Subject: Rolling base for our robotics courses

Hello,

We run robotics courses in forty training centres and repair all the equipment ourselves. We need a bare three-wheel omni wheel chassis that learners fit out and program. We'll take 1,000 a year and aim to pay no more than 150 euros each, motors included.

It must drive in any direction on smooth indoor floors and tables, without bumping as the wheels turn. Please keep the speed between 0.25 and 0.4 m/s in every direction. We want wheel travel measured to 1 mm or finer. The room is dry but dusty, and we need 8 mm of clearance under the body.

The payload is 1.5 kg. That includes our controller board (100 x 80 mm) and a 12 V battery pack (100 x 35 x 30 mm). Learners add other boards with M3 screws, and no two hole patterns agree. For storage, the bare base must turn within a 280 mm circle, stand no more than 110 mm high and weigh under 1 kg.

The motors may total 18 W at 12 V. Our board gives 2 A per motor, and has one six-way, 2 mm JST PH header for each: two ways for the motor, four for a 5 V sensor. The leads must reach a board on top.

Learners lean on these things, so allow for a 100 N push on the middle of the top with the payload aboard. They also hold a wheel until its motor stalls. Our technicians must be able to change a wheel, a motor or a single worn roller with hand tools, leaving the board and battery in place.

Your shop does light metalwork and small plastic mouldings. At this quantity we won't pay for press tools for metal parts, and one fitter should be able to build a base alone with hand tools.

Regards,
Equipment manager

---

## What each wheel has to carry

I expect the base to weigh about 0.775 kg. With 1.5 kg aboard, that is 2.275 kg x 9.81 = 22.3 N, or 7.4 N a wheel. A 100 N push in the middle raises it to 122.3 / 3 = 41 N a wheel. The other load case is a wheel held until its motor stalls.

## Board above, battery between

On a single deck, the board and battery side by side take 100 x 115 mm. A triangular plate whose long edges lie 62 mm from the centre can't hold that without a corner hanging over, and one just large enough would leave no room for other boards. I use two decks, 48 mm apart. The battery lies between them, beside the centre hole, and the board goes on top.

A fixed hole grid would suit only some boards. Each deck instead has eight radial and eight parallel slots, 3.4 mm wide for M3 screws. Three curved slots, 27.5 x 6.5 mm, and a 20 mm centre hole pass the cables with their plugs on.

## Wheel size, motor size and the floor

The motors lie in line with their wheels, so there are no belts or bevel gears. A 37 mm gearmotor on a 48 mm wheel would leave 24 - 18.5 = 5.5 mm beneath it, which is too little. A 22 mm motor leaves 13 mm, and the folded metal under it leaves 10 mm. With a 40 mm wheel that last figure would fall to 6 mm.

I choose a bought 12 V, 6 W coreless gearmotor, 65 mm long without its shaft. At its no-load 9,600 rpm and 80:1 the wheel turns at 120 rpm, so the rim runs at 2 x 3.14 x 0.048 = 0.30 m/s. That is the base's top speed along a wheel's own rolling direction. At 90 degrees to it, the top speed is 0.30 / cos 30 = 0.35 m/s.

At a friction coefficient of 1, a wheel slips at 7.4 N x 0.024 m = 0.18 N m. The motor gives 0.45 A x 0.0116 N m/A x 80 x 0.8 = 0.33 N m at its rated 0.5 A, of which 0.05 A is lost to idling, and 1.3 N m at its 1.8 A stall. Grip is therefore the limit, and the hub and wheel are sized for 1.3 N m. Each of the encoder's two channels gives 4 counts a motor turn, or 320 a wheel turn: 151 / 320 = 0.47 mm.

## A wheel without a bump

One row of four rollers has gaps of about 46 degrees, where a fixed spoke would drag. Two rows, staggered by 45 degrees, close them. Each roller is a barrel whose outline is the wheel's own circle. The rows hand over 22.5 degrees from a roller's middle and the true circle runs to 21.8, so the dip is a few thousandths of a millimetre.

Each row splits on the plane of its roller pins into a nylon base and cover, held by four M2 screws and nuts. That traps the pins without glue, so a worn roller can be replaced alone. Both rows use the same two mouldings, pegged back to back. A base needs six of each and 24 rollers, enough over a year to pay for small moulds. The rollers have a nylon core under a 1.6 mm skin of thermoplastic rubber, and turn on hardened 2 mm pins.

## Getting the stall torque into nylon

A small key would load the nylon on one narrow flank. I run a 9 mm square through both wheel bases instead. If one row took the whole stall torque, each flat would carry 1,300 / (4 x 2.6) = 125 N, peaking near 13 MPa; moist nylon yields near 40 MPa.

The hub is turned from 6061 bar. Two M3 set screws bear on two flats of the 4 mm shaft. At 0.6 N m each presses with about 0.6 / (0.2 x 0.003) = 1,000 N. With a 1 mm lever at each tip they hold 2 N m, before friction. A cap and one M4 screw keep the wheel on. The cap lands on the hub's end, so the screw's preload doesn't squeeze the nylon.

## The overhung shaft

An outboard bearing would need another bracket at each wheel, a cost that I'd rather keep out of a 150 euro base. I let the gearhead's two bronze bushes carry the wheel. The outer row stands 30.3 mm from the middle of the front bush, so the push bends the shaft with 41 x 30.3 = 1,240 N mm. At the bush, where the shaft is a full 3.97 mm, that is about 200 MPa, and 270 MPa combined with stall. Hardened 420 stainless takes this easily, as it yields above 1,000 MPa. In normal running the front bush sees 7.4 x 38.3 / 8 = 35 N on 4 x 4 mm, or 2.2 MPa.

## Folded tips instead of brackets

Three separate motor brackets would add three pieces, their screws and an alignment job. I fold each tip of the lower deck down into a flange for the motor, then inward into a 12 mm lip that stiffens the free edge. Both decks are laser cut from 2 mm 5052-H32 and anodised. The folds need only a brake, so there are no press tools.

The upper deck is weakest across its centre, where two radial slots leave 41 mm of metal. The push and payload give 38.3 N x 78 mm = 2,990 N mm on a section of 41 x 2² / 6 = 27 mm³, about 109 MPa against a yield near 190. In 1.5 mm sheet it would be 194 MPa. The lower deck takes 41 N x 40 mm on the 34 mm beside a curved slot, or 72 MPa. The slots' ends raise both figures locally, which is still to be worked out.

The lip lies under the standoffs, so a straight driver can't reach them from below. Each brass standoff has a stud that passes through a 3.4 mm hole into a plain M3 nut. A flat spanner holds the nut from inside the lip while the standoff is turned from above. Self-clinching nuts would do without that spanner, but they need a press. One fitter can do this alone.

## Leads

Each drive's leads are 160 mm long and end in one six-way plug. A moulded grommet at the motor's back takes any pull. A cable tie stows them on the motor. Freed, they pass up through the centre holes to the board. No cable crosses a moving joint.

## Assembly and repair

The standoffs go into the lower deck first, each with its nut below. Then come the motors. The hubs, wheels and caps follow, then the ties, and last the upper deck with six screws.

To change a wheel, undo its M4 screw and pull off the cap and wheel. For a roller, also separate the rows and open one with four screws. For a motor, take off the wheel and hub, free the leads, undo three M2 screws and draw the motor inward and down. The decks stay together throughout.

## Check against the request

- **Turning circle and height:** met, about 251 mm and 98.4 mm over the screw heads.
- **Mass:** met by estimate, 775 g: decks 190, gearmotors 375, the rest 210.
- **Payload and 100 N push:** met by calculation for the shafts under a central load, and for the decks except at the slots' ends. The nylon rollers bear on a narrow band of their pins, and are to be tested at 41 N.
- **Stalled wheel:** met for shaft, hub and wheel. How long a motor and its gears survive a stall is to be tested; the user's program should cut the current. Learners write that program, and a stall heats the winding (1.8 / 0.5)² = 13 times as much as the rated current, so each motor's encoder board carries a resettable fuse between the red lead and its brush, which holds 0.5 A and trips above 1 A. On the floor a wheel slips at 0.18 / 0.74 + 0.05 = 0.29 A, which leaves the fuse something in hand when the motor is warm. At half drive a stall draws only about 0.9 A, which the fuse may let through, though it heats the winding (0.9 / 0.5)² = 3.2 times as much as the rated current; there the program must still cut it. As a learner's program may not, this stays open: the buyer's board must limit each motor to 0.5 A, or the winding needs a thermal cut-out. The fuse's trip time has to be tested against the winding's temperature, at full and at half drive.
- **Speed:** met on level floors, 0.30 to 0.35 m/s at the motor's no-load 9,600 rpm. Even at the 0.29 A where a wheel slips, it loses only 0.24 / 1.75 = 14%, which leaves 0.26 m/s.
- **Travel reading:** met in resolution, 0.47 mm. Missed on reversing: the square's play alone adds 0.1 / 3.9 x 24 = 0.6 mm, making 1.1 mm. The square needs a closer fit; play in the gears adds to this, and both are to be tested.
- **Rolling without bumps:** met in geometry; feel and noise to be tested.
- **Clearance:** met, 10 mm.
- **Electrical limits and plug:** met, 18 W at 12 V, and 1.8 A at stall. A sudden full reversal would draw more than 2 A, so the user's program must ramp it.
- **Lead reach:** to be tested with the board in place.
- **Room for board and battery:** met. Beside the centre hole there are 51 mm for the battery's 35, and 48 mm of height for its 30; the upper deck has room for 100 x 100 mm.
- **M3 mounting:** to be tested with each board. The slots suit many hole patterns, but not every one.
- **Repair with hand tools:** met by layout; times to be tested.
- **One-fitter assembly with hand tools:** met by layout. The plain nuts under the lower deck need no press; taking a standoff out needs two spanners.
- **No metal press tools:** met.
- **Dust:** to be tested. The rollers run dry and unsealed.
- **150 euros:** not costed; quotes for the gearmotors and moulds are needed before release. The folded flanges, the shared wheel mouldings and the lack of outboard bearings serve it.

The overhung shaft is the main trade-off. The same push over one pair of standoffs puts about 85 N on that wheel and 25 MPa on its front bush, which will wear if it happens often. A central push already puts 12 MPa there. The gearmotor's maker must confirm both loads, or the wheels need outboard bearings. There are no brakes, so the base can roll on a slope.

design.py (build123d, millimetres) builds the pieces and their assembly, and ends with product, the parts list, where each made piece names the folder of its shop programs. Its other words: bodies: what moves as one, the first standing still; joins: how the copies of a body hold; joints: a tree, each at 0 in the pose drawn; flexible: thin and springy; couples: gears, screws, belts and cables; rolls: how it runs on the floor; cables: drawn only; order: each copy with the way it comes from, and how far; show: about six seconds of the product at work; along: threaded on before the wire is fixed; in_place: wound, tied or threaded where it sits; carries: the load of its use; yearly: how many are made in a year; spec: the ratings, loads, sizes and flows of such a product; drives: what moves each axis; tools: tool points with their payload; unit: two parts of one bought reducer or screw.

FILE: design.py
"""Three-wheel omni chassis: two slotted decks, three gearmotors, three double-row omni wheels."""

import math
from itertools import pairwise

from build123d import *


# ---- Decks
CORNERS = (0, 120, 240)  # the drives, counted round from -y
SHEET = 2
BEND_R = 2  # one sheet thickness, the tightest that 5052 bears
DECK_TIP = 87.5  # centre to a short edge, and to a flange's inner face
TIP_W = 43
DECK_CORNER_R = 4
LOWER_Z = 46  # top face of the lower deck
LIP_Z = 10  # underside of the lip that is folded in under each gearhead
LIP_W = 12
LIP_CORNER_R = 5
UPPER_TURN, LOWER_TURN = 240, 120  # how each deck's slot pattern lies
CENTRE_D = 20
M3_CLEAR, M2_CLEAR = 3.4, 2.4  # ISO 273
SLOT_W = M3_CLEAR
RAYS, RAY_FROM, RAY_TO = 8, 17, 58.5
SLOT_L = 31.5
SLOT_PLACES = ((19.5, 43), (47.5, 19.5))  # each mirrored into the four quarters
BOW_AT, BOW_W, BOW_CHORD, BOW_RISE = 70.3, 6.5, 21, 1.6  # curved cable slots
POST_AT, POST_PITCH = 78, 30

# ---- Standoffs
POST_L, POST_AF, POST_CHAMFER = 48, 5, 0.4
M3, M3_PITCH, M3_CORE = 3, 0.5, 2.5
STUD_L, RELIEF_D, RELIEF_W = 6, 2.3, 1.2  # stud through the lower deck
POST_THREAD, POST_DRILLED = 6, 8.5
UPPER_Z = LOWER_Z + POST_L  # underside of the upper deck

# ---- Wheel. A row's spokes lie on x and y; it is split on the plane of its pins (z = 0)
WHEEL_R, WHEEL_W = 24, 25.1
WHEEL_TURN = (26, 70, 72)
ROW_PITCH = 11.5  # leaves 0.6 between the two rows' rollers
SPOKES = 4
STAGGER = 180 / SPOKES
BASE_H = ROW_PITCH / 2
COVER_H = WHEEL_W / 2 - BASE_H
BODY_R, TIP_R, SPOKE_EDGE_R = 23, 5.5, 0.5
BOSS_R, BOSS_H, BOSS_FLARE, FACE_SLOPE = 9.2, 1.2, 0.6, 6
SPOKE_BACK, SCOOP_R = 3.65, 15  # the spokes are scooped for the other row's rollers
BORE_D, RECESS_D, RECESS_H = 12, 13.7, 1.5
COVER_BORE_L = COVER_H - RECESS_H
SQUARE = 9  # DIN 79 drive square through both bases, with the round bore at its corners
SQUARE_TURN = STAGGER / 2  # the second row is turned over about this line
POCKET_AT, POCKET_R, POCKET_W, POCKET_CORNER_R = 10, 25, 19.6, 2.5
DRAFT = 1
SCREW_AT, SCREW_HOLE, HEAD_HOLE, HEAD_SEAT = 18.1, 2.2, 4.2, 3.9
NUT_POCKET_AF, NUT_SEAT = 4.1, 1.6  # keeps an ISO 4032 M2 nut from turning
PEG_AT, PEG_D, PEG_H, SOCKET_D, SOCKET_H = 8, 1.8, 1.2, 2.05, 1.5
CORING_WALL, CORING_R, CORING_FLOOR_R, COVER_CORING, BASE_CORING = 2.1, 0.7, 0.55, 4, 2.4
CORE_PIN_AT, CORE_PIN_TURN, CORE_PIN_D = 7.2, 35, 1.8  # coring behind the square's flats

# ---- Rollers
ROLLER_D, ROLLER_L, ROLLER_EDGE_R = 13, 18.8, 0.8
ROLLER_AT = WHEEL_R - ROLLER_D / 2
TREAD = 1.6  # rubber over the core
COLLAR_D, COLLAR_H = 4, 0.25  # thrust collars keep the rubber off the spokes
PIN_D, PIN_L, PIN_PLAY, PIN_END_PLAY = 2, 24, 0.2, 0.3

# ---- Hub (z = 0 at its inner end) and cap (z = 0 at its outer face)
FIT = 0.15  # clearance of spigots and rims in the moulded wheel
HUB_COLLAR_L, HUB_THREAD, HUB_DRILLED = 8.5, 8, 10
HUB_BORE_L, HUB_REAMED, HUB_BORE_DRILL = 14, 13.5, 3.8  # the shaft's tip stops on the bore's flat floor
SPIGOT_D, RIM_D = BORE_D - FIT, RECESS_D - FIT
SQUARE_PLAY, SQUARE_TIP_D, SQUARE_LEAD, END_GAP = 0.1, 8, 1, 0.3
SQUARE_FROM = HUB_COLLAR_L + COVER_BORE_L - END_GAP
SQUARE_TO = HUB_COLLAR_L + COVER_BORE_L + ROW_PITCH
SEAT_D, SEAT_L, SEAT_PLAY = 7, 1.5, 0.1  # the hub's end, which centres and stops the cap
HUB_L = SQUARE_TO + SEAT_L
EDGE = 0.3
LEAD_IN = 0.5
M4, M4_PITCH, M4_CORE = 4, 0.7, 3.3
SET_SCREW_AT, SET_SCREW_L, SET_SCREW_TURNS = 3.5, 5, (45, 135)
CAP_HOLE, CAP_BORE, CAP_BORE_H = 4.3, 8.5, 4
CAP_L, CAP_SOCKET_H = COVER_H - END_GAP, SEAT_L - END_GAP

# ---- Gearmotor, bought (z = 0 at its mounting face, shaft toward +z)
MOTOR_D, MOTOR_L = 22, 65
SHAFT_D, SHAFT_L, SHAFT_PLAY, SHAFT_CHAMFER = 4, 19, 0.03, 0.7
FLAT_AT, FLAT_FROM = 1.5, 6.5  # two flats at right angles, which begin inside the hub
PILOT_D, PILOT_PLAY = 10, 0.4
M2, M2_PITCH = 2, 0.4
MOTOR_SCREW_AT, MOTOR_SCREWS, MOTOR_THREAD = 8.5, 3, 4.5
GEAR_L, NOSE_L, NOSE_CHAMFER = 30, 10, 1
BUSH_D, BUSH_L = 7, 4  # one at each end of the nose
RETAINER_D, RETAINER_L, RETAINER_PLAY, RETAINER_GRIP = 6, 1.5, 0.05, 0.02
MODULE, RING_TEETH, SUN_TEETH = 0.25, 72, (24, 24, 18)  # from the output back: 4 x 4 x 5
PLANETS, GEAR_W, CARRIER_D, CARRIER_H, PLANET_PIN_D, GEAR_GAP = 3, 4, 16.5, 2, 2, 0.1
RING_D = MODULE * RING_TEETH
STAGE_L = CARRIER_H + GEAR_W + 2 * GEAR_GAP
STAGE_RATIOS = [1 + RING_TEETH / sun for sun in SUN_TEETH]
RATIO = math.prod(STAGE_RATIOS)
CAN_L, CAN_WALL, CAN_FRONT, STEM_D, STEM_L = 26, 1.5, 2, 5, 15
MAGNET_D, MAGNET_L, AIR_GAP, WINDING_H = 15, 13, 0.4, 1.5
ROTOR_SHAFT_D, ROTOR_BUSH_D, ROTOR_BUSH_L, COMMUTATOR_D, COMMUTATOR_L = 2, 3.5, 3, 4, 5
BRUSH_CAP_H, BRUSH_CAP_SPIGOT, BRUSH_W, BRUSH_H, BRUSH_PRESS = 2, 4, 0.15, 1.5, 0.3
BOARD_H, COVER_WALL, VANE_D, VANE_H, VANE_HUB_D, VANE_HUB_L = 1, 0.8, 11, 0.5, 4, 3
BARRIER_AT, BARRIER_SIZE, BARRIER_TURNS = 6.5, (5, 3, 4), (202.5, 337.5)  # A and B
TERMINAL_UP = 5  # the brushes' terminals, below the leads' pads on the encoder's board
FUSE_AT, FUSE_SIZE, FUSE_TURN = 7, (4.5, 3.2, 1), 30
CAN_END = -GEAR_L - CAN_L
STEM_END = -GEAR_L - CAN_FRONT - STEM_L
BOARD_Z = CAN_END - BRUSH_CAP_H
VANE_Z = BOARD_Z - BOARD_H - BARRIER_SIZE[2] / 2
MOTOR_RPM, STALL_AMPS, LOAD_AMPS, IDLE_AMPS, NM_PER_AMP, EFFICIENCY = 9600, 1.8, 0.5, 0.05, 0.0116, 0.8

# ---- Leads
LEAD_D, SENSOR_LEAD_D = 1.5, 3  # AWG 24, and four cores of AWG 28 in a jacket
LEAD_UP, LEAD_PITCH, TERMINAL_D = 7.5, 2.8, 1  # where they leave the motor's back
GROMMET_SPAN, GROMMET_W, GROMMET_LIP, GROMMET_OUT = 4.6, 4.2, 0.6, 1.5
LEAD_LEVELS = (36.6, 29.4, 33.4)  # the three loops pass over each other under the centre hole
LOOP_AT, LOOP_R = 5, 10
TWIST_AT, TWIST_OUT, TWIST_PITCH, TWIST_LEAN = 22, 16, 3.8, 22
BIGHT_AT = 49  # the spare length turns back over the motor, short of the curved slot
TIE_AT, TIE_W, TIE_H, TIE_HEAD = 42, 2.5, 1, 4
BUNDLE_AT, BUNDLE_R, BUNDLE_SPREAD, BUNDLE_TURN = 10.5, 3.5, 13, 70  # the leads lie on the can to each side of its top
PLUG_AT, PLUG_OUT, PLUG_SIZE, PLUG_WAYS, PLUG_PITCH = 31, 13.8, (4.5, 13.8, 6.85), 6, 2  # JST PH

UP = (Align.CENTER, Align.CENTER, Align.MIN)
DOWN = (Align.CENTER, Align.CENTER, Align.MAX)


def polar(r, angle):
    return r * math.cos(math.radians(angle)), r * math.sin(math.radians(angle))


def rim(part, z, d):
    """The round edge of that diameter at that height."""
    return [e for e in part.edges().filter_by(GeomType.CIRCLE) if abs(e.arc_center.Z - z) < 1e-4 and abs(2 * e.radius - d) < 1e-4]


# ================================================================ Decks


def deck_corners(tip):
    """The six corners of a triangle with its tips cut off."""
    return [tuple(Vector(side * TIP_W / 2, -tip).rotate(Axis.Z, turn))[:2] for turn in CORNERS for side in (-1, 1)]


def deck_openings():
    """Centre hole, slots and the holes at the standoffs, alike in both decks."""
    with BuildSketch() as corner:
        with BuildLine():
            bow = ThreePointArc((-BOW_CHORD / 2, BOW_RISE - BOW_AT), (0, -BOW_AT), (BOW_CHORD / 2, BOW_RISE - BOW_AT))
        SlotArc(bow, BOW_W)
        with Locations((-POST_PITCH / 2, -POST_AT), (POST_PITCH / 2, -POST_AT)):
            Circle(M3_CLEAR / 2)
    with BuildSketch() as openings:
        Circle(CENTRE_D / 2)
        with PolarLocations((RAY_FROM + RAY_TO) / 2, RAYS):
            SlotOverall(RAY_TO - RAY_FROM, SLOT_W)
        for x, y in SLOT_PLACES:
            with GridLocations(2 * x, 2 * y, 2, 2):
                SlotOverall(SLOT_L, SLOT_W, rotation=90)
        with PolarLocations(0, len(CORNERS)):
            add(corner.sketch)
    return openings.sketch


def motor_holes():
    """Pilot and screw holes of a flange, about the axle; one screw stands at the top."""
    with BuildSketch() as holes:
        Circle((PILOT_D + PILOT_PLAY) / 2)
        with PolarLocations(MOTOR_SCREW_AT, MOTOR_SCREWS, 90):
            Circle(M2_CLEAR / 2)
    return holes.sketch


def make_upper_deck():
    with BuildPart() as deck:
        with BuildSketch() as plate:
            Polygon(*deck_corners(DECK_TIP), align=None)
            fillet(plate.vertices(), DECK_CORNER_R)
        extrude(amount=SHEET)
        extrude(deck_openings(), amount=SHEET, dir=(0, 0, 1), mode=Mode.SUBTRACT)
    return deck.part


def make_lower_deck():
    """z = 0 is its top face. Each tip folds down into a flange, and in again into a lip."""
    outer, bottom = DECK_TIP + SHEET, LIP_Z - LOWER_Z
    root, lip_end = DECK_TIP - BEND_R, outer - LIP_W
    with BuildPart() as flange:
        with BuildSketch(Plane.YZ) as section:
            Polygon((-root, 0), (-outer, 0), (-outer, bottom), (-lip_end, bottom), (-lip_end, bottom + SHEET),
                    (-DECK_TIP, bottom + SHEET), (-DECK_TIP, -SHEET), (-root, -SHEET), align=None)
            fillet(section.vertices().group_by(Axis.X)[0], BEND_R + SHEET)
            fillet([v for v in section.vertices() if abs(v.X + DECK_TIP) < 1e-6], BEND_R)
        extrude(amount=TIP_W / 2, both=True)
        fillet(flange.edges().filter_by(Axis.Z).group_by(Axis.Y)[-1], LIP_CORNER_R)
        with BuildSketch(Plane.XZ.offset(DECK_TIP)):
            with Locations((0, WHEEL_R - LOWER_Z)):
                add(motor_holes())
        extrude(amount=SHEET, mode=Mode.SUBTRACT)
    with BuildPart() as deck:
        with BuildSketch():
            Polygon(*deck_corners(root), align=None)
        extrude(amount=-SHEET)
        extrude(deck_openings(), amount=SHEET, dir=(0, 0, -1), mode=Mode.SUBTRACT)
        with PolarLocations(0, len(CORNERS)):
            add(flange.part)
    return deck.part


def make_standoff():
    """Hexagon bar with an M3 stud below z = 0 and an M3 hole at the top."""
    corner, flat = POST_AF / math.sqrt(3), POST_AF / 2
    point = M3_CORE / 2 / math.tan(math.radians(59))
    with BuildPart() as post:
        with BuildSketch(Plane.XZ):
            Polygon((0, -STUD_L), (M3 / 2 - POST_CHAMFER, -STUD_L), (M3 / 2, POST_CHAMFER - STUD_L), (M3 / 2, -RELIEF_W),
                    (RELIEF_D / 2, -RELIEF_W), (RELIEF_D / 2, 0), (corner, 0), (corner, POST_L - (corner - flat)), (flat, POST_L),
                    (M3 / 2, POST_L), (M3 / 2, POST_L - POST_THREAD), (M3_CORE / 2, POST_L - POST_THREAD),
                    (M3_CORE / 2, POST_L - POST_DRILLED), (0, POST_L - POST_DRILLED - point), align=None)
        revolve(axis=Axis.Z)
        with BuildSketch(Plane.XY.offset(-STUD_L)):
            RegularPolygon(flat, 6, major_radius=False)
        extrude(amount=STUD_L + POST_L, mode=Mode.INTERSECT)
    return post.part


# ================================================================ Wheel


def spoke_outline():
    """A disc less the four roller pockets, whose floors follow the barrels."""
    with BuildSketch() as pocket:
        with Locations((POCKET_AT + POCKET_R, 0)):
            Circle(POCKET_R)
        with Locations((WHEEL_R / 2, 0)):
            Rectangle(WHEEL_R, POCKET_W, mode=Mode.INTERSECT)
        fillet(pocket.vertices().group_by(Axis.X)[0], POCKET_CORNER_R)
    with BuildSketch() as spokes:
        Circle(WHEEL_R)
        with PolarLocations(0, SPOKES, STAGGER):
            add(pocket.sketch, mode=Mode.SUBTRACT)
    return spokes.sketch


def split_face_hollows(coring_depth, screw_depth):
    """What opens onto the split face of a cover or base: coring of the spokes' roots, screw holes, and seats for the pins, which dowel the two together."""
    with BuildPart() as hollows:
        with BuildSketch() as coring:
            Circle(SCOOP_R)
            Circle(BORE_D / 2 + CORING_WALL, mode=Mode.SUBTRACT)
            with PolarLocations(POCKET_AT + POCKET_R, SPOKES, STAGGER):
                Circle(POCKET_R + CORING_WALL, mode=Mode.SUBTRACT)
            fillet(coring.vertices(), CORING_R)
        extrude(amount=coring_depth, taper=DRAFT)
        fillet(hollows.edges().filter_by_position(Axis.Z, coring_depth, coring_depth).filter_by(Plane.XY).filter_by(GeomType.CIRCLE), CORING_FLOOR_R)
        with PolarLocations(SCREW_AT, SPOKES):
            Cylinder(SCREW_HOLE / 2, screw_depth, align=UP)
        with PolarLocations(ROLLER_AT, SPOKES, STAGGER):
            Cylinder(PIN_D / 2, PIN_L + 2 * PIN_END_PLAY, rotation=(90, 0, 0))
    return hollows.part


def cover_outside():
    shoulder = Vector(BODY_R - TIP_R, 0) + polar(TIP_R, 90 - FACE_SLOPE)
    crown = shoulder.Y + (shoulder.X - RECESS_D / 2) * math.tan(math.radians(FACE_SLOPE))
    with BuildPart() as cover:
        with BuildSketch(Plane.XZ):
            with BuildLine():
                Polyline((BODY_R, 0), (0, 0), (0, crown), (RECESS_D / 2, crown), shoulder)
                RadiusArc(shoulder, (BODY_R, 0), TIP_R)
            make_face()
        revolve(axis=Axis.Z)
        extrude(spoke_outline(), amount=COVER_H + 1, taper=DRAFT, mode=Mode.INTERSECT)
        fillet(cover.edges().filter_by(lambda e: e.geom_type not in (GeomType.LINE, GeomType.CIRCLE)), SPOKE_EDGE_R)
        with Locations((0, 0, COVER_H)):
            Cone(BOSS_R + BOSS_FLARE, BOSS_R, BOSS_H, align=DOWN)
            Cylinder(RECESS_D / 2, RECESS_H, align=DOWN, mode=Mode.SUBTRACT)
        chamfer(rim(cover, COVER_H, RECESS_D), EDGE)
        with Locations((0, 0, HEAD_SEAT)), PolarLocations(SCREW_AT, SPOKES):
            Cylinder(HEAD_HOLE / 2, COVER_H, align=UP, mode=Mode.SUBTRACT)
    return cover.part


def make_wheel_cover():
    """Outer half of a row, right in all four positions. Its recess takes the hub's collar or the cap."""
    with BuildPart() as cover:
        add(cover_outside())
        add(split_face_hollows(COVER_CORING, HEAD_SEAT), mode=Mode.SUBTRACT)
        Cone(BORE_D / 2 + COVER_BORE_L * math.tan(math.radians(DRAFT / 2)), BORE_D / 2, COVER_BORE_L, align=UP, mode=Mode.SUBTRACT)
    return cover.part


def base_outside():
    heel = (BODY_R - TIP_R + math.sqrt(TIP_R**2 - SPOKE_BACK**2), SPOKE_BACK)
    with BuildPart() as base:
        with BuildSketch(Plane.XZ):
            with BuildLine():
                Polyline((BODY_R, 0), (0, 0), (0, BASE_H), (BOSS_R, BASE_H))
                TangentArc((SCOOP_R, SPOKE_BACK), (BOSS_R, BASE_H), tangent=(-1, 0))
                Line((SCOOP_R, SPOKE_BACK), heel)
                RadiusArc(heel, (BODY_R, 0), TIP_R)
            make_face()
        revolve(axis=Axis.Z)
        extrude(spoke_outline(), amount=BASE_H + 1, taper=DRAFT, mode=Mode.INTERSECT)
        with BuildSketch(Plane.XY.offset(NUT_SEAT)):
            with PolarLocations(SCREW_AT, SPOKES):
                RegularPolygon(NUT_POCKET_AF / 2, 6, major_radius=False)
        extrude(amount=BASE_H, mode=Mode.SUBTRACT)
        # Each row's four pegs enter the other's sockets, which staggers the rollers and lines up the squares.
        with Locations((0, 0, BASE_H)):
            with PolarLocations(PEG_AT, SPOKES):
                Cylinder(PEG_D / 2, PEG_H, align=UP)
            with PolarLocations(PEG_AT, SPOKES, STAGGER):
                Cylinder(SOCKET_D / 2, SOCKET_H, align=DOWN, mode=Mode.SUBTRACT)
        chamfer(base.edges().group_by(Axis.Z)[-1], EDGE)
    return base.part


def make_wheel_base():
    """Inner half of a row; it lies turned over under the cover, and is driven by the hub's square."""
    with BuildPart() as base:
        add(base_outside())
        add(split_face_hollows(BASE_CORING, NUT_SEAT), mode=Mode.SUBTRACT)
        with BuildSketch():
            Rectangle(SQUARE, SQUARE, rotation=-SQUARE_TURN)
            Circle(BORE_D / 2, mode=Mode.INTERSECT)
        extrude(amount=BASE_H, mode=Mode.SUBTRACT)
        chamfer(base.edges().group_by(Axis.Z)[0].filter_by(lambda e: (e @ 0.5).length < BORE_D / 2 + EDGE), EDGE)
        with PolarLocations(CORE_PIN_AT, SPOKES, -CORE_PIN_TURN):
            Cylinder(CORE_PIN_D / 2, BASE_CORING, align=UP, mode=Mode.SUBTRACT)
    return base.part


def barrel(arc_r):
    """Half section of a barrel about z whose outline is a circle about the wheel's axle."""
    with BuildSketch(Plane.XZ) as section:
        with Locations((-ROLLER_AT, 0)):
            Circle(arc_r)
        Rectangle(ROLLER_D, ROLLER_L, align=(Align.MIN, Align.CENTER), mode=Mode.INTERSECT)
    return section.sketch


def core_outside():
    with BuildPart() as core:
        revolve(barrel(WHEEL_R - TREAD), Axis.Z)
        Cylinder(COLLAR_D / 2, ROLLER_L + 2 * COLLAR_H)
    return core.part


def make_roller_core():
    """The bore is drafted from both ends, and runs on the pin at its waist."""
    end, waist = ROLLER_L / 2 + COLLAR_H, (PIN_D + PIN_PLAY) / 2
    mouth = waist + (end - EDGE) * math.tan(math.radians(DRAFT / 2))
    with BuildPart() as core:
        add(core_outside())
        with BuildSketch(Plane.XZ):
            Polygon((0, -end), (mouth + EDGE, -end), (mouth, EDGE - end), (waist, 0), (mouth, end - EDGE), (mouth + EDGE, end), (0, end), align=None)
        revolve(axis=Axis.Z, mode=Mode.SUBTRACT)
    return core.part


def make_roller_tread():
    with BuildPart() as tread:
        revolve(barrel(WHEEL_R), Axis.Z)
        fillet([e for e in tread.edges() if e.is_closed], ROLLER_EDGE_R)
        revolve(barrel(WHEEL_R - TREAD), Axis.Z, mode=Mode.SUBTRACT)
    return tread.part


def make_hub():
    """A blind bore of 4 H7 for the motor's shaft, a DIN 79 square that drives both rows, and M4 at the outer end."""
    seat = (SEAT_D - SEAT_PLAY) / 2
    point = M4_CORE / 2 / math.tan(math.radians(59))
    with BuildPart() as hub:
        with BuildSketch(Plane.XZ):
            Polygon((0, 0), (RIM_D / 2, 0), (RIM_D / 2, HUB_COLLAR_L), (SPIGOT_D / 2, HUB_COLLAR_L), (SPIGOT_D / 2, SQUARE_TO - SQUARE_LEAD),
                    (SQUARE_TIP_D / 2, SQUARE_TO), (seat, SQUARE_TO), (seat, HUB_L), (M4 / 2, HUB_L), (M4 / 2, HUB_L - HUB_THREAD),
                    (M4_CORE / 2, HUB_L - HUB_THREAD), (M4_CORE / 2, HUB_L - HUB_DRILLED), (0, HUB_L - HUB_DRILLED - point), align=None)
        revolve(axis=Axis.Z)
        Cylinder(HUB_BORE_DRILL / 2, HUB_BORE_L, align=UP, mode=Mode.SUBTRACT)
        Cylinder(SHAFT_D / 2, HUB_REAMED, align=UP, mode=Mode.SUBTRACT)
        chamfer(rim(hub, 0, RIM_D) + rim(hub, 0, SHAFT_D) + rim(hub, HUB_L, 2 * seat), EDGE)
        with BuildSketch(Plane.XY.offset(SQUARE_FROM)):
            Circle(RIM_D / 2)
            Rectangle(SQUARE - SQUARE_PLAY, SQUARE - SQUARE_PLAY, mode=Mode.SUBTRACT)
        extrude(amount=HUB_L - SQUARE_FROM, mode=Mode.SUBTRACT)
        for turn in SET_SCREW_TURNS:
            with Locations(Pos(0, 0, SET_SCREW_AT) * Rot(0, 0, turn - SQUARE_TURN) * Rot(0, 90, 0)):
                Cylinder(M3 / 2, RIM_D, align=UP, mode=Mode.SUBTRACT)
    return hub.part


def make_hub_cap():
    """It lands on the hub's end as its rim meets the wheel, so the screw's preload stays in metal. The counterbore takes an ISO 4762 M4 head."""
    with BuildPart() as cap:
        Cylinder(RIM_D / 2, RECESS_H, align=DOWN)
        Cylinder(SPIGOT_D / 2, CAP_L, align=DOWN)
        CounterBoreHole(CAP_HOLE / 2, CAP_BORE / 2, CAP_BORE_H)
        with Locations((0, 0, -CAP_L)):
            Cylinder(SEAT_D / 2, CAP_SOCKET_H, align=UP, mode=Mode.SUBTRACT)
        chamfer(rim(cap, -CAP_L, SPIGOT_D), LEAD_IN)
        chamfer(rim(cap, 0, RIM_D) + rim(cap, 0, CAP_BORE) + rim(cap, -CAP_L, SEAT_D), EDGE)
    return cap.part


# ================================================================ The bought gearmotor; gears are drawn at their pitch circles


def carrier_z(stage):
    """Front face of a stage's carrier; stage 0 is the output."""
    return -NOSE_L - GEAR_GAP - stage * STAGE_L


def planet_orbit(stage):
    return MODULE * (RING_TEETH + SUN_TEETH[stage]) / 4


def carrier(stage):
    with BuildPart() as disc:
        with Locations((0, 0, carrier_z(stage))):
            Cylinder(CARRIER_D / 2, CARRIER_H, align=DOWN)
            with PolarLocations(planet_orbit(stage), PLANETS):
                Cylinder(PLANET_PIN_D / 2, STAGE_L - GEAR_GAP, align=DOWN)
    return disc.part


def make_gear_housing():
    """Its bore is the ring gear of all three stages."""
    with BuildPart() as housing:
        Cylinder(MOTOR_D / 2, GEAR_L, align=DOWN)
        Cylinder(PILOT_D / 2, SHEET, align=UP)
        chamfer(rim(housing, 0, MOTOR_D), NOSE_CHAMFER)
        chamfer(rim(housing, SHEET, PILOT_D) + rim(housing, -GEAR_L, MOTOR_D), EDGE)
        Hole(BUSH_D / 2)
        with Locations((0, 0, -NOSE_L)):
            Cylinder(RING_D / 2, GEAR_L, align=DOWN, mode=Mode.SUBTRACT)
        with PolarLocations(MOTOR_SCREW_AT, MOTOR_SCREWS, 90):
            Cylinder(M2 / 2, MOTOR_THREAD, align=DOWN, mode=Mode.SUBTRACT)
    return housing.part


def make_output_bush():
    with BuildPart() as bush:
        Cylinder(BUSH_D / 2, BUSH_L, align=UP)
        Hole(SHAFT_D / 2)
    return bush.part


def make_output_shaft():
    """Hardened and ground, and of full section from its carrier into the hub."""
    with BuildPart() as shaft:
        with Locations((0, 0, SHAFT_L)):
            Cylinder((SHAFT_D - SHAFT_PLAY) / 2, SHAFT_L - carrier_z(0), align=DOWN)
        chamfer(rim(shaft, SHAFT_L, SHAFT_D - SHAFT_PLAY), SHAFT_CHAMFER)
        add(carrier(0))
        with BuildSketch(Plane.XY.offset(FLAT_FROM)):
            with Locations(*[Rot(0, 0, turn) * Pos(FLAT_AT + SHAFT_D / 2, 0) for turn in SET_SCREW_TURNS]):
                Rectangle(SHAFT_D, SHAFT_D)
        extrude(amount=SHAFT_L, mode=Mode.SUBTRACT)
    return shaft.part


def make_retaining_ring():
    """Pressed on, so that the shaft needs no groove."""
    with BuildPart() as ring:
        with Locations((0, 0, SHEET + RETAINER_PLAY)):
            Cylinder(RETAINER_D / 2, RETAINER_L, align=UP)
            Hole((SHAFT_D - SHAFT_PLAY - RETAINER_GRIP) / 2)
    return ring.part


def make_sun_carrier(stage):
    """A stage's carrier with the sun of the next stage on its front."""
    with BuildPart() as piece:
        add(carrier(stage))
        with Locations((0, 0, carrier_z(stage))):
            Cylinder(MODULE * SUN_TEETH[stage - 1] / 2, GEAR_W + GEAR_GAP, align=UP)
    return piece.part


def make_planet(stage):
    with BuildPart() as planet:
        Cylinder((MODULE * (RING_TEETH - SUN_TEETH[stage]) / 2 - GEAR_GAP) / 2, GEAR_W, align=UP)
        Hole((PLANET_PIN_D + SHAFT_PLAY) / 2)
    return planet.part


def make_motor_can():
    """Flux return and front plate, with the stem that carries the magnet and the rotor's bearings."""
    with BuildPart() as can:
        with Locations((0, 0, -GEAR_L)):
            Cylinder(MOTOR_D / 2, CAN_L, align=DOWN)
            Cylinder(RING_D / 2, GEAR_L + carrier_z(len(SUN_TEETH)), align=UP)
        chamfer(rim(can, -GEAR_L, MOTOR_D), EDGE)
        with Locations((0, 0, -GEAR_L - CAN_FRONT)):
            Cylinder(MOTOR_D / 2 - CAN_WALL, CAN_L, align=DOWN, mode=Mode.SUBTRACT)
            Cylinder(STEM_D / 2, STEM_L, align=DOWN)
        Cylinder(ROTOR_BUSH_D / 2, MOTOR_L, align=DOWN, mode=Mode.SUBTRACT)
    return can.part


def make_rotor_bush():
    with BuildPart() as bush:
        Cylinder(ROTOR_BUSH_D / 2, ROTOR_BUSH_L, align=UP)
        Hole((ROTOR_SHAFT_D + SHAFT_PLAY) / 2)
    return bush.part


def make_magnet():
    with BuildPart() as magnet:
        with Locations((0, 0, -GEAR_L - CAN_FRONT - (STEM_L - MAGNET_L) / 2)):
            Cylinder(MAGNET_D / 2, MAGNET_L, align=DOWN)
            Hole(STEM_D / 2)
    return magnet.part


def make_rotor():
    """Shaft, pinion and commutator."""
    pinion_z = carrier_z(len(SUN_TEETH)) + GEAR_GAP
    with BuildPart() as rotor:
        with Locations((0, 0, pinion_z)):
            Cylinder(MODULE * SUN_TEETH[-1] / 2, GEAR_W, align=UP)
            Cylinder(ROTOR_SHAFT_D / 2, pinion_z - VANE_Z + VANE_HUB_L / 2, align=DOWN)
        with Locations((0, 0, STEM_END - GEAR_GAP)):
            Cylinder(COMMUTATOR_D / 2, WINDING_H + COMMUTATOR_L, align=DOWN)
    return rotor.part


def make_winding():
    """The self-supporting copper cup between magnet and can. Its floor stands back from the commutator's thrust face."""
    with BuildPart() as winding:
        with Locations((0, 0, STEM_END - AIR_GAP)):
            Cylinder(MOTOR_D / 2 - CAN_WALL - AIR_GAP, WINDING_H, align=DOWN)
            Cylinder(MOTOR_D / 2 - CAN_WALL - AIR_GAP, STEM_L - AIR_GAP, align=UP)
            Cylinder(MAGNET_D / 2 + AIR_GAP, STEM_L, align=UP, mode=Mode.SUBTRACT)
            Hole(COMMUTATOR_D / 2)
    return winding.part


def terminal_places(up=TERMINAL_UP):
    return [(side * LEAD_PITCH, up) for side in (-1, 1)]


def make_brush_cap():
    with BuildPart() as cap:
        with Locations((0, 0, CAN_END)):
            Cylinder(MOTOR_D / 2, BRUSH_CAP_H, align=DOWN)
            Cylinder(MOTOR_D / 2 - CAN_WALL, BRUSH_CAP_SPIGOT, align=UP)
            Cylinder(MOTOR_D / 2 - CAN_WALL - COVER_WALL, BRUSH_CAP_SPIGOT, align=UP, mode=Mode.SUBTRACT)
            Hole(ROTOR_SHAFT_D / 2 + AIR_GAP)
            with Locations(*terminal_places()):
                Hole(TERMINAL_D / 2)
    return cap.part


def make_brushes():
    """Two spring leaves, drawn as they stand free: the commutator spreads them. Each is on a terminal that runs back through the encoder's board."""
    top, inside = CAN_END + BRUSH_CAP_SPIGOT, COMMUTATOR_D / 2 - BRUSH_PRESS
    with BuildPart() as brushes:
        with BuildSketch(Plane.XY.offset(top)):
            with Locations((inside + BRUSH_W / 2, TERMINAL_UP)):
                Rectangle(BRUSH_W, TERMINAL_UP + 1, align=(Align.CENTER, Align.MAX))
            with Locations((inside, TERMINAL_UP)):
                Rectangle(LEAD_PITCH - inside, BRUSH_W, align=(Align.MIN, Align.CENTER))
        extrude(amount=-BRUSH_H)
        with Locations((LEAD_PITCH, TERMINAL_UP, top)):
            Cylinder(TERMINAL_D / 2, top - BOARD_Z + BOARD_H + 1, align=DOWN)
        mirror(about=Plane.YZ)
    return brushes.part


def make_encoder_board():
    with BuildPart() as board:
        with Locations((0, 0, BOARD_Z)):
            Cylinder(MOTOR_D / 2 - COVER_WALL, BOARD_H, align=DOWN)
            Hole(ROTOR_SHAFT_D / 2 + AIR_GAP)
            with Locations(*terminal_places()):
                Hole(TERMINAL_D / 2)
    return board.part


def make_light_barrier():
    with BuildPart() as barrier:
        with Locations((BARRIER_AT, 0, VANE_Z)):
            Box(*BARRIER_SIZE)
        with Locations((0, 0, VANE_Z)):
            Box(VANE_D + 2 * AIR_GAP, VANE_D, VANE_H + 2 * AIR_GAP, mode=Mode.SUBTRACT)
    return barrier.part


def make_motor_fuse():
    """Resettable, on the encoder's board between the red lead's pad and its brush's terminal."""
    with BuildPart() as fuse:
        with Locations(Rot(0, 0, FUSE_TURN) * Pos(FUSE_AT, 0, BOARD_Z - BOARD_H)):
            Box(*FUSE_SIZE, align=DOWN)
    return fuse.part


def make_encoder_vane():
    """Two blades: four edges a turn on each channel."""
    with BuildPart() as vane:
        with BuildSketch(Plane.XY.offset(VANE_Z)):
            Circle(VANE_D / 2)
            with PolarLocations(0, 2):
                Rectangle(VANE_D, VANE_D, align=(Align.MIN, Align.MIN), mode=Mode.SUBTRACT)
            Circle(VANE_HUB_D / 2)
        extrude(amount=VANE_H / 2, both=True)
        with Locations((0, 0, VANE_Z)):
            Cylinder(VANE_HUB_D / 2, VANE_HUB_L)
            Hole(ROTOR_SHAFT_D / 2)
    return vane.part


def make_encoder_cover():
    with BuildPart() as cover:
        with Locations((0, 0, BOARD_Z)):
            Cylinder(MOTOR_D / 2, MOTOR_L + BOARD_Z, align=DOWN)
            fillet(rim(cover, -MOTOR_L, MOTOR_D), COVER_WALL)
            Cylinder(MOTOR_D / 2 - COVER_WALL, MOTOR_L + BOARD_Z - COVER_WALL, align=DOWN, mode=Mode.SUBTRACT)
        with BuildSketch(Plane.XY.offset(-MOTOR_L)):
            with Locations((0, LEAD_UP)):
                SlotCenterToCenter(GROMMET_SPAN, GROMMET_W)
        extrude(amount=COVER_WALL, mode=Mode.SUBTRACT)
    return cover.part


def make_lead_grommet():
    """Moulded onto the leads and caught in the encoder's cover: it keeps a pull off the board's solder."""
    with BuildPart() as grommet:
        with BuildSketch(Plane.XY.offset(-MOTOR_L - GROMMET_OUT)):
            with Locations((0, LEAD_UP)):
                SlotCenterToCenter(GROMMET_SPAN, GROMMET_W + 2 * GROMMET_LIP)
                Circle(SENSOR_LEAD_D / 2, mode=Mode.SUBTRACT)
            with Locations(*terminal_places(LEAD_UP)):
                Circle(LEAD_D / 2, mode=Mode.SUBTRACT)
            Circle(MOTOR_D / 2 - COVER_WALL, mode=Mode.INTERSECT)
        extrude(amount=GROMMET_OUT + 2 * COVER_WALL)
        with BuildSketch(Plane.XY.offset(-MOTOR_L)):
            Circle(MOTOR_D / 2)
            with Locations((0, LEAD_UP)):
                SlotCenterToCenter(GROMMET_SPAN, GROMMET_W, mode=Mode.SUBTRACT)
        extrude(amount=COVER_WALL, mode=Mode.SUBTRACT)
    return grommet.part


# ================================================================ Other bought parts


def make_plug():
    """Six ways; the leads enter at z = 0, and the rib keys it."""
    thick, wide, long = PLUG_SIZE
    with BuildPart() as plug:
        Box(thick, wide, long, align=UP)
        with Locations((-thick / 2, 0, 0)):
            Box(1, wide / 2, long - 1, align=UP)
        with Locations((0, 0, long)), GridLocations(0, PLUG_PITCH, 1, PLUG_WAYS):
            Box(1, 1, long - 2, align=DOWN, mode=Mode.SUBTRACT)
    return plug.part


def make_cable_tie():
    """Round the motor's can and the two runs of leads that lie on it."""
    lean = math.degrees(math.acos((MOTOR_D / 2 - BUNDLE_R) / BUNDLE_AT))
    with BuildPart() as tie:
        for grow, mode in ((TIE_H, Mode.ADD), (0, Mode.SUBTRACT)):
            big, small = MOTOR_D / 2 + grow, BUNDLE_R + grow
            (x0, y0), (x1, y1) = polar(big, lean), polar(small, lean)
            with BuildSketch(mode=Mode.PRIVATE) as bundle:
                with BuildLine():
                    Polyline((BUNDLE_AT + x1, y1), (x0, y0), (x0, -y0), (BUNDLE_AT + x1, -y1))
                    ThreePointArc((BUNDLE_AT + x1, -y1), (BUNDLE_AT + small, 0), (BUNDLE_AT + x1, y1))
                make_face()
            with BuildSketch():
                Circle(big)
                with Locations(Rot(0, 0, 90 - BUNDLE_TURN), Rot(0, 0, 90 + BUNDLE_TURN)):
                    add(bundle.sketch)
            extrude(amount=TIE_W / 2, both=True, mode=mode)
        with Locations((0, (MOTOR_D + TIE_H + TIE_HEAD) / 2)):
            Box(TIE_HEAD, TIE_HEAD, TIE_HEAD)
    return tie.part


def make_pan_screw(d, length, head_d, head_h):
    """ISO 7045, with a cross recess."""
    with BuildPart() as screw:
        Cylinder(head_d / 2, head_h, align=UP)
        fillet(rim(screw, head_h, head_d), 0.55 * head_h)
        Cylinder(d / 2, length, align=DOWN)
        chamfer(rim(screw, -length, d), 0.12 * d)
        for plane in (Plane.XZ, Plane.YZ):
            with BuildSketch(plane):
                with Locations((0, head_h)):
                    Trapezoid(0.55 * head_d, 0.7 * head_h, 55, rotation=180, align=(Align.CENTER, Align.MIN))
            extrude(amount=0.11 * d, both=True, mode=Mode.SUBTRACT)
    return screw.part


def make_socket_screw(d, length, head_d, key):
    """ISO 4762."""
    with BuildPart() as screw:
        Cylinder(head_d / 2, d, align=UP)
        Cylinder(d / 2, length, align=DOWN)
        chamfer(rim(screw, d, head_d) + rim(screw, -length, d), 0.1 * d)
        with BuildSketch(Plane.XY.offset(d)):
            RegularPolygon(key / 2, 6, major_radius=False)
        extrude(amount=-0.55 * d, mode=Mode.SUBTRACT)
    return screw.part


def make_set_screw(d, length, key):
    """ISO 4026."""
    with BuildPart() as screw:
        Cylinder(d / 2, length, align=DOWN)
        chamfer(rim(screw, -length, d), 0.12 * d)
        with BuildSketch():
            RegularPolygon(key / 2, 6, major_radius=False)
        extrude(amount=-0.65 * d, mode=Mode.SUBTRACT)
    return screw.part


def make_nut(d, across_flats, height):
    """ISO 4032."""
    with BuildPart() as nut:
        Cylinder(across_flats / math.sqrt(3), height, align=UP)
        chamfer(nut.edges().filter_by(GeomType.CIRCLE), 0.07 * across_flats)
        with BuildSketch():
            RegularPolygon(across_flats / 2, 6, major_radius=False)
            Circle(d / 2, mode=Mode.SUBTRACT)
        extrude(amount=height, mode=Mode.INTERSECT)
    return nut.part


def make_roller_pin():
    """ISO 8734, hardened and ground."""
    with BuildPart() as pin:
        Cylinder(PIN_D / 2, PIN_L, align=UP)
        chamfer(pin.edges().filter_by(GeomType.CIRCLE), 0.1 * PIN_D)
    return pin.part


# ================================================================ Places

FLIP = Rot(180, 0, 0)
CORNER_AT = [Rot(0, 0, turn) for turn in CORNERS]
POSTS = [corner * Pos(side * POST_PITCH / 2, -POST_AT) for corner in CORNER_AT for side in (-1, 1)]
MOTORS = [corner * Pos(0, -DECK_TIP, WHEEL_R) * Rot(90, 0, 0) for corner in CORNER_AT]
SHAFTS = [motor * Rot(0, 0, turn) for motor, turn in zip(MOTORS, WHEEL_TURN)]
HUB_ENDS = [shaft * Pos(0, 0, SHAFT_L - HUB_BORE_L) for shaft in SHAFTS]
WHEELS = [end * Pos(0, 0, HUB_COLLAR_L - RECESS_H + WHEEL_W / 2) for end in HUB_ENDS]
HUBS = [end * Rot(0, 0, SQUARE_TURN) for end in HUB_ENDS]
CAPS = [wheel * Pos(0, 0, WHEEL_W / 2) for wheel in WHEELS]
ROWS = [wheel * side * Pos(0, 0, BASE_H) for wheel in WHEELS for side in (Pos(), Rot(0, 0, 2 * SQUARE_TURN) * FLIP)]
SPOKE_AT = [row * spoke for row in ROWS for spoke in PolarLocations(SCREW_AT, SPOKES).locations]
ROLLERS = [row * pocket * Rot(90, 0, 0) for row in ROWS for pocket in PolarLocations(ROLLER_AT, SPOKES, STAGGER).locations]
SET_SCREWS = [end * Rot(0, 0, turn) * Pos(FLAT_AT + SET_SCREW_L, 0, SET_SCREW_AT) * Rot(0, 90, 0) for end in HUB_ENDS for turn in SET_SCREW_TURNS]
MOTOR_SCREW_PLACES = PolarLocations(MOTOR_SCREW_AT, MOTOR_SCREWS, 90).locations
TIES = [motor * Pos(0, 0, TIE_AT - DECK_TIP) for motor in MOTORS]
PLUGS = [motor * Rot(0, 0, 90 - BUNDLE_TURN) * Pos(PLUG_OUT, 0, PLUG_AT - DECK_TIP) * FLIP for motor in MOTORS]


def planet_places(stage):
    low = Pos(0, 0, carrier_z(stage + 1) + GEAR_GAP)
    return [shaft * low * pin for shaft in SHAFTS for pin in PolarLocations(planet_orbit(stage), PLANETS).locations]


def point(place, *at):
    return [round(v, 3) for v in (place * Pos(*at)).position]


def way(place, *along):
    return [round(v, 5) for v in (place * Pos(*along)).position - place.position]


def lead(drive, side):
    """From a motor's grommet in a loop under the centre hole, out along the can, over it in a bight, and back under the tie into the plug."""
    motor, corner, tie, level = MOTORS[drive], CORNER_AT[drive], TIES[drive], LEAD_LEVELS[drive]
    across = side * LEAD_PITCH
    lying = MOTOR_D / 2 + (LEAD_D if side else SENSOR_LEAD_D) / 2
    # The leads are of one length: after a half twist, the one inside the loop lies outside in the bight.
    swing = BUNDLE_TURN - side * BUNDLE_SPREAD
    bight_r = lying * math.radians(swing)
    bight = [(motor * Rot(0, 0, 90 + swing * cos), (lying, 0, BIGHT_AT - DECK_TIP + bight_r * sin), (0, -sin, cos))
             for cos, sin in (polar(1, turn) for turn in range(0, 181, 30))]
    stops = [
        (motor, (across, LEAD_UP, BOARD_Z - BOARD_H), (0, 0, -1)),
        (motor, (across, LEAD_UP, -MOTOR_L - GROMMET_OUT), (0, 0, -1)),
        *[(corner * Pos(-LOOP_R, -LOOP_AT, level) * Rot(0, 0, turn), (LOOP_R + across, 0, 0), (0, 1, 0)) for turn in range(0, 181, 45)],
        (corner, (-TWIST_OUT, -TWIST_AT, WHEEL_R + LEAD_UP + side * TWIST_PITCH), (*polar(1, TWIST_LEAN - 90), 0)),
        (tie, (*polar(lying, 90 + swing), -TIE_W / 2), (0, 0, 1)),
        *bight,
        (tie, (*polar(lying, 90 - swing), -TIE_W / 2), (0, 0, -1)),
        (PLUGS[drive], (0, -side * PLUG_PITCH * (PLUG_WAYS - 1) / 2, 0), (0, 0, 1)),
    ]
    return [["frame", point(place, *at), way(place, *along)] for place, at, along in stops]

if __name__ == "__main__":
    standoff, hub, hub_cap = make_standoff(), make_hub(), make_hub_cap()
    cover, base = make_wheel_cover(), make_wheel_base()
    core, tread, pin = make_roller_core(), make_roller_tread(), make_roller_pin()
    housing, bush, output, ring = make_gear_housing(), make_output_bush(), make_output_shaft(), make_retaining_ring()
    second_carrier, first_carrier = make_sun_carrier(1), make_sun_carrier(2)
    planet, first_planet = make_planet(0), make_planet(2)
    can, magnet, rotor, winding = make_motor_can(), make_magnet(), make_rotor(), make_winding()
    brush_cap, brushes, board = make_brush_cap(), make_brushes(), make_encoder_board()
    barrier, fuse, vane, encoder_cover = make_light_barrier(), make_motor_fuse(), make_encoder_vane(), make_encoder_cover()
    deck_screw, deck_nut = make_pan_screw(M3, 6, 5.6, 2.4), make_nut(M3, 5.5, 2.4)
    motor_screw, wheel_screw, wheel_nut = make_pan_screw(M2, 5, 4, 1.6), make_pan_screw(M2, 8, 4, 1.6), make_nut(M2, 4, 1.6)
    axle_screw, set_screw = make_socket_screw(M4, 8, 7, 3), make_set_screw(M3, SET_SCREW_L, 1.5)
    rotor_bush, grommet, tie, plug = make_rotor_bush(), make_lead_grommet(), make_cable_tie(), make_plug()

    assembly = Compound(children=[
        Location((0, 0, LOWER_Z), LOWER_TURN) * make_lower_deck(),  # Lower deck-1
        Location((0, 0, UPPER_Z), UPPER_TURN) * make_upper_deck(),  # Upper deck-1
        *[at * Pos(0, 0, LOWER_Z) * standoff for at in POSTS],  # Standoff
        *[at * Pos(0, 0, UPPER_Z + SHEET) * deck_screw for at in POSTS],  # Deck screw
        *[at * Pos(0, 0, LOWER_Z - SHEET) * FLIP * deck_nut for at in POSTS],  # Deck nut
        *[at * housing for at in MOTORS],  # Gear housing
        *[at * Pos(0, 0, z) * bush for at in MOTORS for z in (SHEET - BUSH_L, -NOSE_L)],  # Output bush
        *[at * output for at in SHAFTS],  # Output shaft
        *[at * ring for at in SHAFTS],  # Retaining ring
        *[at * second_carrier for at in SHAFTS],  # Second carrier
        *[at * first_carrier for at in SHAFTS],  # First carrier
        *[at * planet for at in planet_places(0) + planet_places(1)],  # Planet
        *[at * first_planet for at in planet_places(2)],  # First planet
        *[at * can for at in MOTORS],  # Motor can
        *[at * magnet for at in MOTORS],  # Magnet
        *[at * Pos(0, 0, z) * rotor_bush for at in MOTORS for z in (STEM_END, carrier_z(len(SUN_TEETH)) - ROTOR_BUSH_L)],  # Rotor bush
        *[at * rotor for at in SHAFTS],  # Rotor
        *[at * winding for at in SHAFTS],  # Winding
        *[at * brush_cap for at in MOTORS],  # Brush cap
        *[at * brushes for at in MOTORS],  # Brushes
        *[at * board for at in MOTORS],  # Encoder board
        *[at * Rot(0, 0, turn) * barrier for at in MOTORS for turn in BARRIER_TURNS],  # Light barrier
        *[at * fuse for at in MOTORS],  # Motor fuse
        *[at * vane for at in SHAFTS],  # Encoder vane
        *[at * encoder_cover for at in MOTORS],  # Encoder cover
        *[at * grommet for at in MOTORS],  # Lead grommet
        *[at * Pos(0, 0, SHEET) * hole * motor_screw for at in MOTORS for hole in MOTOR_SCREW_PLACES],  # Motor screw
        *[at * tie for at in TIES],  # Cable tie
        *[at * plug for at in PLUGS],  # Plug
        *[at * hub for at in HUBS],  # Hub
        *[at * set_screw for at in SET_SCREWS],  # Set screw
        *[at * FLIP * base for at in ROWS],  # Wheel base
        *[at * cover for at in ROWS],  # Wheel cover
        *[at * Pos(0, 0, HEAD_SEAT) * wheel_screw for at in SPOKE_AT],  # Wheel screw
        *[at * Pos(0, 0, -NUT_SEAT) * FLIP * wheel_nut for at in SPOKE_AT],  # Wheel nut
        *[at * Pos(0, 0, -PIN_L / 2) * pin for at in ROLLERS],  # Roller pin
        *[at * core for at in ROLLERS],  # Roller core
        *[at * tread for at in ROLLERS],  # Roller tread
        *[at * hub_cap for at in CAPS],  # Hub cap
        *[at * Pos(0, 0, -CAP_BORE_H) * axle_screw for at in CAPS],  # Axle screw
    ])


# ================================================================ The product

DRIVES = range(len(CORNERS))
GEARMOTOR = "coreless DC gearmotor 12 V 6 W, 22 mm, with planetary gearbox 80:1, optical encoder and resettable 0.5 A fuse"
GEAR_TRAIN = {"wheel": "Output shaft", "second carrier": "Second carrier", "first carrier": "First carrier", "rotor": "Rotor"}


def of(index, **pieces):
    """The copies that belong to one drive, row or roller: piece=how many it has."""
    return [f"{name.replace('_', ' ')}-{index * count + k + 1}" for name, count in pieces.items() for k in range(count)]


def wheel_torque(amps):
    return round((amps - IDLE_AMPS) * NM_PER_AMP * RATIO * EFFICIENCY, 2)


def motor_part(material, finish, grams, **more):
    return {"bought": GEARMOTOR, "material": material, "finish": finish, "grams": grams, **more}


def thread(male, d, pitch, start, end):
    return {"male": male, "d": d, "pitch": pitch, "from": list(start), "to": list(end)}


def drive_bodies(n):
    return {
        f"wheel {n + 1}": of(n, Output_shaft=1, Retaining_ring=1, Planet=3, Hub=1, Set_screw=2, Wheel_base=2, Wheel_cover=2,
                             Wheel_screw=8, Wheel_nut=8, Roller_pin=8, Hub_cap=1, Axle_screw=1),
        f"second carrier {n + 1}": of(n, Second_carrier=1) + of(n + len(DRIVES), Planet=3),
        f"first carrier {n + 1}": of(n, First_carrier=1, First_planet=3),
        f"rotor {n + 1}": of(n, Rotor=1, Winding=1, Encoder_vane=1),
    }


def gearmotor(n):
    fixed = of(n, Gear_housing=1, Output_bush=2, Motor_can=1, Magnet=1, Rotor_bush=2,
               Brush_cap=1, Brushes=1, Encoder_board=1, Light_barrier=2, Motor_fuse=1, Encoder_cover=1, Lead_grommet=1)
    return fixed + of(n, Output_shaft=1, Retaining_ring=1, Planet=3) + [copy for body in list(drive_bodies(n).values())[1:] for copy in body]


def hinge(name, on, place, z=0):
    return {"name": name, "type": "hinge", "on": on, "moves": name, "at": point(place, 0, 0, z), "axis": way(place, 0, 0, 1)}


def put(copies, place, along, travel):
    return {"put": copies, "from": way(place, *along), "travel": travel}


def roller_steps(n):
    return [{"group": f"roller {n + 1}", "steps": [
        {"put": of(n, Roller_core=1)},
        put(of(n, Roller_tread=1), ROLLERS[n], (0, 0, 1), 20),
        put(of(n, Roller_pin=1), ROLLERS[n], (0, 0, 1), 30)]}]


def row_steps(n):
    rollers = range(n * SPOKES, (n + 1) * SPOKES)
    return [step for k in rollers for step in roller_steps(k)] + [{"group": f"row {n + 1}", "steps": [
        {"put": of(n, Wheel_base=1)},
        *[put([f"@roller {k + 1}"], ROWS[n], (0, 0, 1), 15) for k in rollers],
        put(of(n, Wheel_cover=1), ROWS[n], (0, 0, 1), 15),
        put(of(n, Wheel_nut=SPOKES), ROWS[n], (0, 0, -1), 10),
        put(of(n, Wheel_screw=SPOKES), ROWS[n], (0, 0, 1), 15)]}]


def motor_steps(n):
    return [{"put": gearmotor(n), "path": [way(MOTORS[n], 0, 0, -SHAFT_L - LIP_W), [0, 0, -30]]},
            put(of(n, Motor_screw=MOTOR_SCREWS), MOTORS[n], (0, 0, 1), 25)]


def wheel_steps(n):
    """The set screws are first run in until they just clear the flats: they key the hub to the shaft, and are tightened once it is home."""
    out = (MOTORS[n], (0, 0, 1))
    return [
        {"group": f"hub {n + 1}", "steps": [
            {"put": of(n, Hub=1)},
            *[put(of(k, Set_screw=1), SET_SCREWS[k], (0, 0, 1), 8) for k in (2 * n, 2 * n + 1)]]},
        put([f"@hub {n + 1}"], *out, 20),
        *row_steps(2 * n),
        *row_steps(2 * n + 1),
        {"group": f"wheel {n + 1}", "steps": [{"put": [f"@row {2 * n + 2}"]}, put([f"@row {2 * n + 1}"], *out, 15)]},
        put([f"@wheel {n + 1}"], *out, 25),
        put(of(n, Hub_cap=1), *out, 12),
        put(of(n, Axle_screw=1), *out, 20),
    ]


product = {
    "name": "Three-wheel omni wheel chassis",
    "yearly": 1000,
    "pieces": {
        "Lower deck": {"folder": "lower_deck", "material": "aluminium 5052-H32", "finish": "aluminium"},
        "Upper deck": {"folder": "upper_deck", "material": "aluminium 5052-H32", "finish": "aluminium"},
        "Standoff": {"folder": "standoff", "material": "brass C360", "finish": "brass", "threads": [
            thread(True, M3, M3_PITCH, (0, 0, -RELIEF_W), (0, 0, -STUD_L)),
            thread(False, M3, M3_PITCH, (0, 0, POST_L), (0, 0, POST_L - POST_THREAD))]},
        "Hub": {"folder": "hub", "material": "aluminium 6061-T6", "finish": "aluminium"},
        "Hub cap": {"folder": "hub_cap", "material": "aluminium 6061-T6", "finish": "aluminium"},
        "Wheel base": {"folder": "wheel_base", "material": "PA6", "finish": "#6b6f6e plastic"},
        "Wheel cover": {"folder": "wheel_cover", "material": "PA6", "finish": "#6b6f6e plastic"},
        "Roller core": {"folder": "roller_core", "material": "PA6", "finish": "black plastic"},
        "Roller tread": {"folder": "roller_tread", "material": "TPE", "finish": "black rubber"},
        "Gear housing": motor_part("steel", "blackened steel", 45, threads=[
            thread(False, M2, M2_PITCH, point(at, 0, 0, 0), point(at, 0, 0, -MOTOR_THREAD)) for at in MOTOR_SCREW_PLACES]),
        "Output bush": motor_part("sintered bronze", "bronze", 0.7),
        "Output shaft": motor_part("stainless steel 420", "steel", 6.3),
        "Retaining ring": motor_part("steel", "steel", 0.2),
        "Second carrier": motor_part("steel", "steel", 4.6),
        "First carrier": motor_part("steel", "steel", 4.6),
        "Planet": motor_part("brass", "brass", 0.8),
        "First planet": motor_part("brass", "brass", 1),
        "Motor can": motor_part("steel", "steel", 27.5),
        "Magnet": motor_part("magnet", "dark grey", 14.5),
        "Rotor bush": motor_part("sintered bronze", "bronze", 0.1),
        "Rotor": motor_part("steel", "steel", 2),
        "Winding": motor_part("copper", "copper", 7.5),
        "Brush cap": motor_part("PBT-GF30", "black plastic", 1.4),
        "Brushes": motor_part("phosphor bronze", "bronze", 0.15, flexible=True),
        "Encoder board": motor_part("FR4", "green plastic", 0.6),
        "Light barrier": motor_part("PC", "black plastic", 0.1),
        "Motor fuse": motor_part("FR4", "black plastic", 0.05),
        "Encoder vane": motor_part("acetal (POM)", "black plastic", 0.1),
        "Encoder cover": motor_part("ABS", "black plastic", 0.7),
        "Lead grommet": motor_part("TPE", "black rubber", 0.1),
        "Plug": {"bought": "supply and encoder plug JST PHR-6, 12 V 2 A, with crimp contacts", "material": "PA6", "finish": "black plastic", "grams": 0.6},
        "Cable tie": {"bought": "cable tie 2.5 x 150", "material": "PA6", "finish": "black plastic", "grams": 0.3, "flexible": True},
        "Roller pin": {"bought": "hardened dowel pin ISO 8734 2 x 24", "material": "bearing steel 100Cr6", "finish": "steel", "grams": 0.6},
        "Deck screw": {"bought": "ISO7045 M3x6"},
        "Deck nut": {"bought": "ISO4032 M3"},
        "Motor screw": {"bought": "ISO7045 M2x5"},
        "Wheel screw": {"bought": "ISO7045 M2x8"},
        "Wheel nut": {"bought": "ISO4032 M2"},
        "Set screw": {"bought": "ISO4026 M3x5", "finish": "blackened steel"},
        "Axle screw": {"bought": "ISO4762 M4x8", "finish": "stainless steel"},
    },
    "bodies": {
        "frame": ["Lower deck-1"],
        **{name: copies for n in DRIVES for name, copies in drive_bodies(n).items()},
        **{f"roller {k + 1}": of(k, Roller_core=1, Roller_tread=1) for k in range(len(ROLLERS))},
    },
    "joins": [
        *[[*of(k, Roller_tread=1, Roller_core=1), "overmould"] for k in range(len(ROLLERS))],
        *[[*of(n, Cable_tie=1, Motor_can=1), "tie"] for n in DRIVES],  # a ratchet strap, drawn tight and trimmed
    ],
    "joints": [
        *[hinge(f"{name} {n + 1}", "frame", MOTORS[n], carrier_z(stage)) for stage, name in enumerate(GEAR_TRAIN) for n in DRIVES],
        *[hinge(f"roller {k + 1}", f"wheel {k // (2 * SPOKES) + 1}", at) for k, at in enumerate(ROLLERS)],
    ],
    "couples": [
        {"follows": f"{fast} {n + 1}", "drive": f"{slow} {n + 1}", "ratio": ratio, "unit": True,
         "between": [f"{GEAR_TRAIN[fast]}-{n + 1}", f"{GEAR_TRAIN[slow]}-{n + 1}"]}
        for n in DRIVES for (slow, fast), ratio in zip(pairwise(GEAR_TRAIN), STAGE_RATIOS)
    ],
    "drives": [
        {"joint": f"wheel {n + 1}", "by": of(n, Motor_can=1, Rotor=1), "speed": 6 * MOTOR_RPM / RATIO,
         "rated": wheel_torque(LOAD_AMPS), "peak": wheel_torque(STALL_AMPS)}
        for n in DRIVES
    ],
    "tools": [{"on": "Upper deck-1", "at": [0, 0, UPPER_Z + SHEET], "payload_kg": 1.5}],
    "carries": [{"on": ["Upper deck-1"], "newtons": 15}],
    # The chassis is sold without battery and controller. Each drive's leads are 160 long, are gripped by its grommet, and end in one
    # keyed plug for a JST PH header on the user's board. The tie only stows them: freed, they reach every slot of the upper deck through the centre holes.
    #   12 V from the user's H-bridge (2 A), 0.5 A running and 1.8 A at stall: ways 1 and 6, red and black leads to the brushes through the encoder's board, with its fuse on the red side.
    #   5 V 20 mA, ground, A and B from the user's controller: ways 2 to 5, a four-core lead to the encoder's board.
    # The user's fuse and main switch in the 12 V lead stop all three drives. There are no brakes.
    "cables": [{"d": d, "finish": finish, "through": lead(n, side)} for n in DRIVES
               for side, d, finish in ((1, LEAD_D, "red plastic"), (0, SENSOR_LEAD_D, "dark grey plastic"), (-1, LEAD_D, "black plastic"))],
    # Tightening, N m: studs and deck screws 0.25, motor screws 0.2, set screws 0.6, axle screws 1.2; on nylon, wheel screws 0.05.
    # Every thread takes a drop of removable threadlocker; it holds no piece, and is left out of the joins
    "order": [
        {"put": ["Lower deck-1"]},
        {"put": of(0, Standoff=len(POSTS)), "from": [0, 0, 1], "travel": 15},
        # Each nut is started on its stud by hand, then held by a flat spanner from inside the lip while the standoff is turned from above.
        *[{"put": of(n, Deck_nut=2), "path": [[0, 0, -STUD_L], way(CORNER_AT[n], 0, 2 * LIP_W, 0)]} for n in DRIVES],
        *[step for n in DRIVES for step in motor_steps(n)],
        *[step for n in DRIVES for step in wheel_steps(n)],
        *[{"put": of(n, Cable_tie=1), "in_place": "tied"} for n in DRIVES],
        *[put(of(n, Plug=1), CORNER_AT[n], (1, 0, 0), 30) for n in DRIVES],  # it comes crimped on the motor's leads
        {"put": ["Upper deck-1"], "from": [0, 0, 1], "travel": 20},
        {"put": of(0, Deck_screw=len(POSTS)), "from": [0, 0, 1], "travel": 12},
    ],
    # Sideways, wheel 1 rolls along its rim; the other two turn back at half its speed while their rollers slide them along.
    "rolls": {"along": [1, 0, 0], "wheels": [[f"wheel {n + 1}", *of(n, Roller_tread=2 * SPOKES)] for n in DRIVES]},
    "show": [{"move": {"roll": 300}, "seconds": 1.5}, {"move": {"roll": -300}, "seconds": 3}, {"move": {"roll": 0}, "seconds": 1.5}],
    "spec": {"size": [230.8, 202.6, 98.5], "grams": 775, "volts": 12, "watts": 18, "loads": [
        {"on": "Upper deck-1", "newtons": 100, "way": [0, 0, -1]},
        {"joint": "wheel 1", "newton_metres": wheel_torque(STALL_AMPS)}]},
}
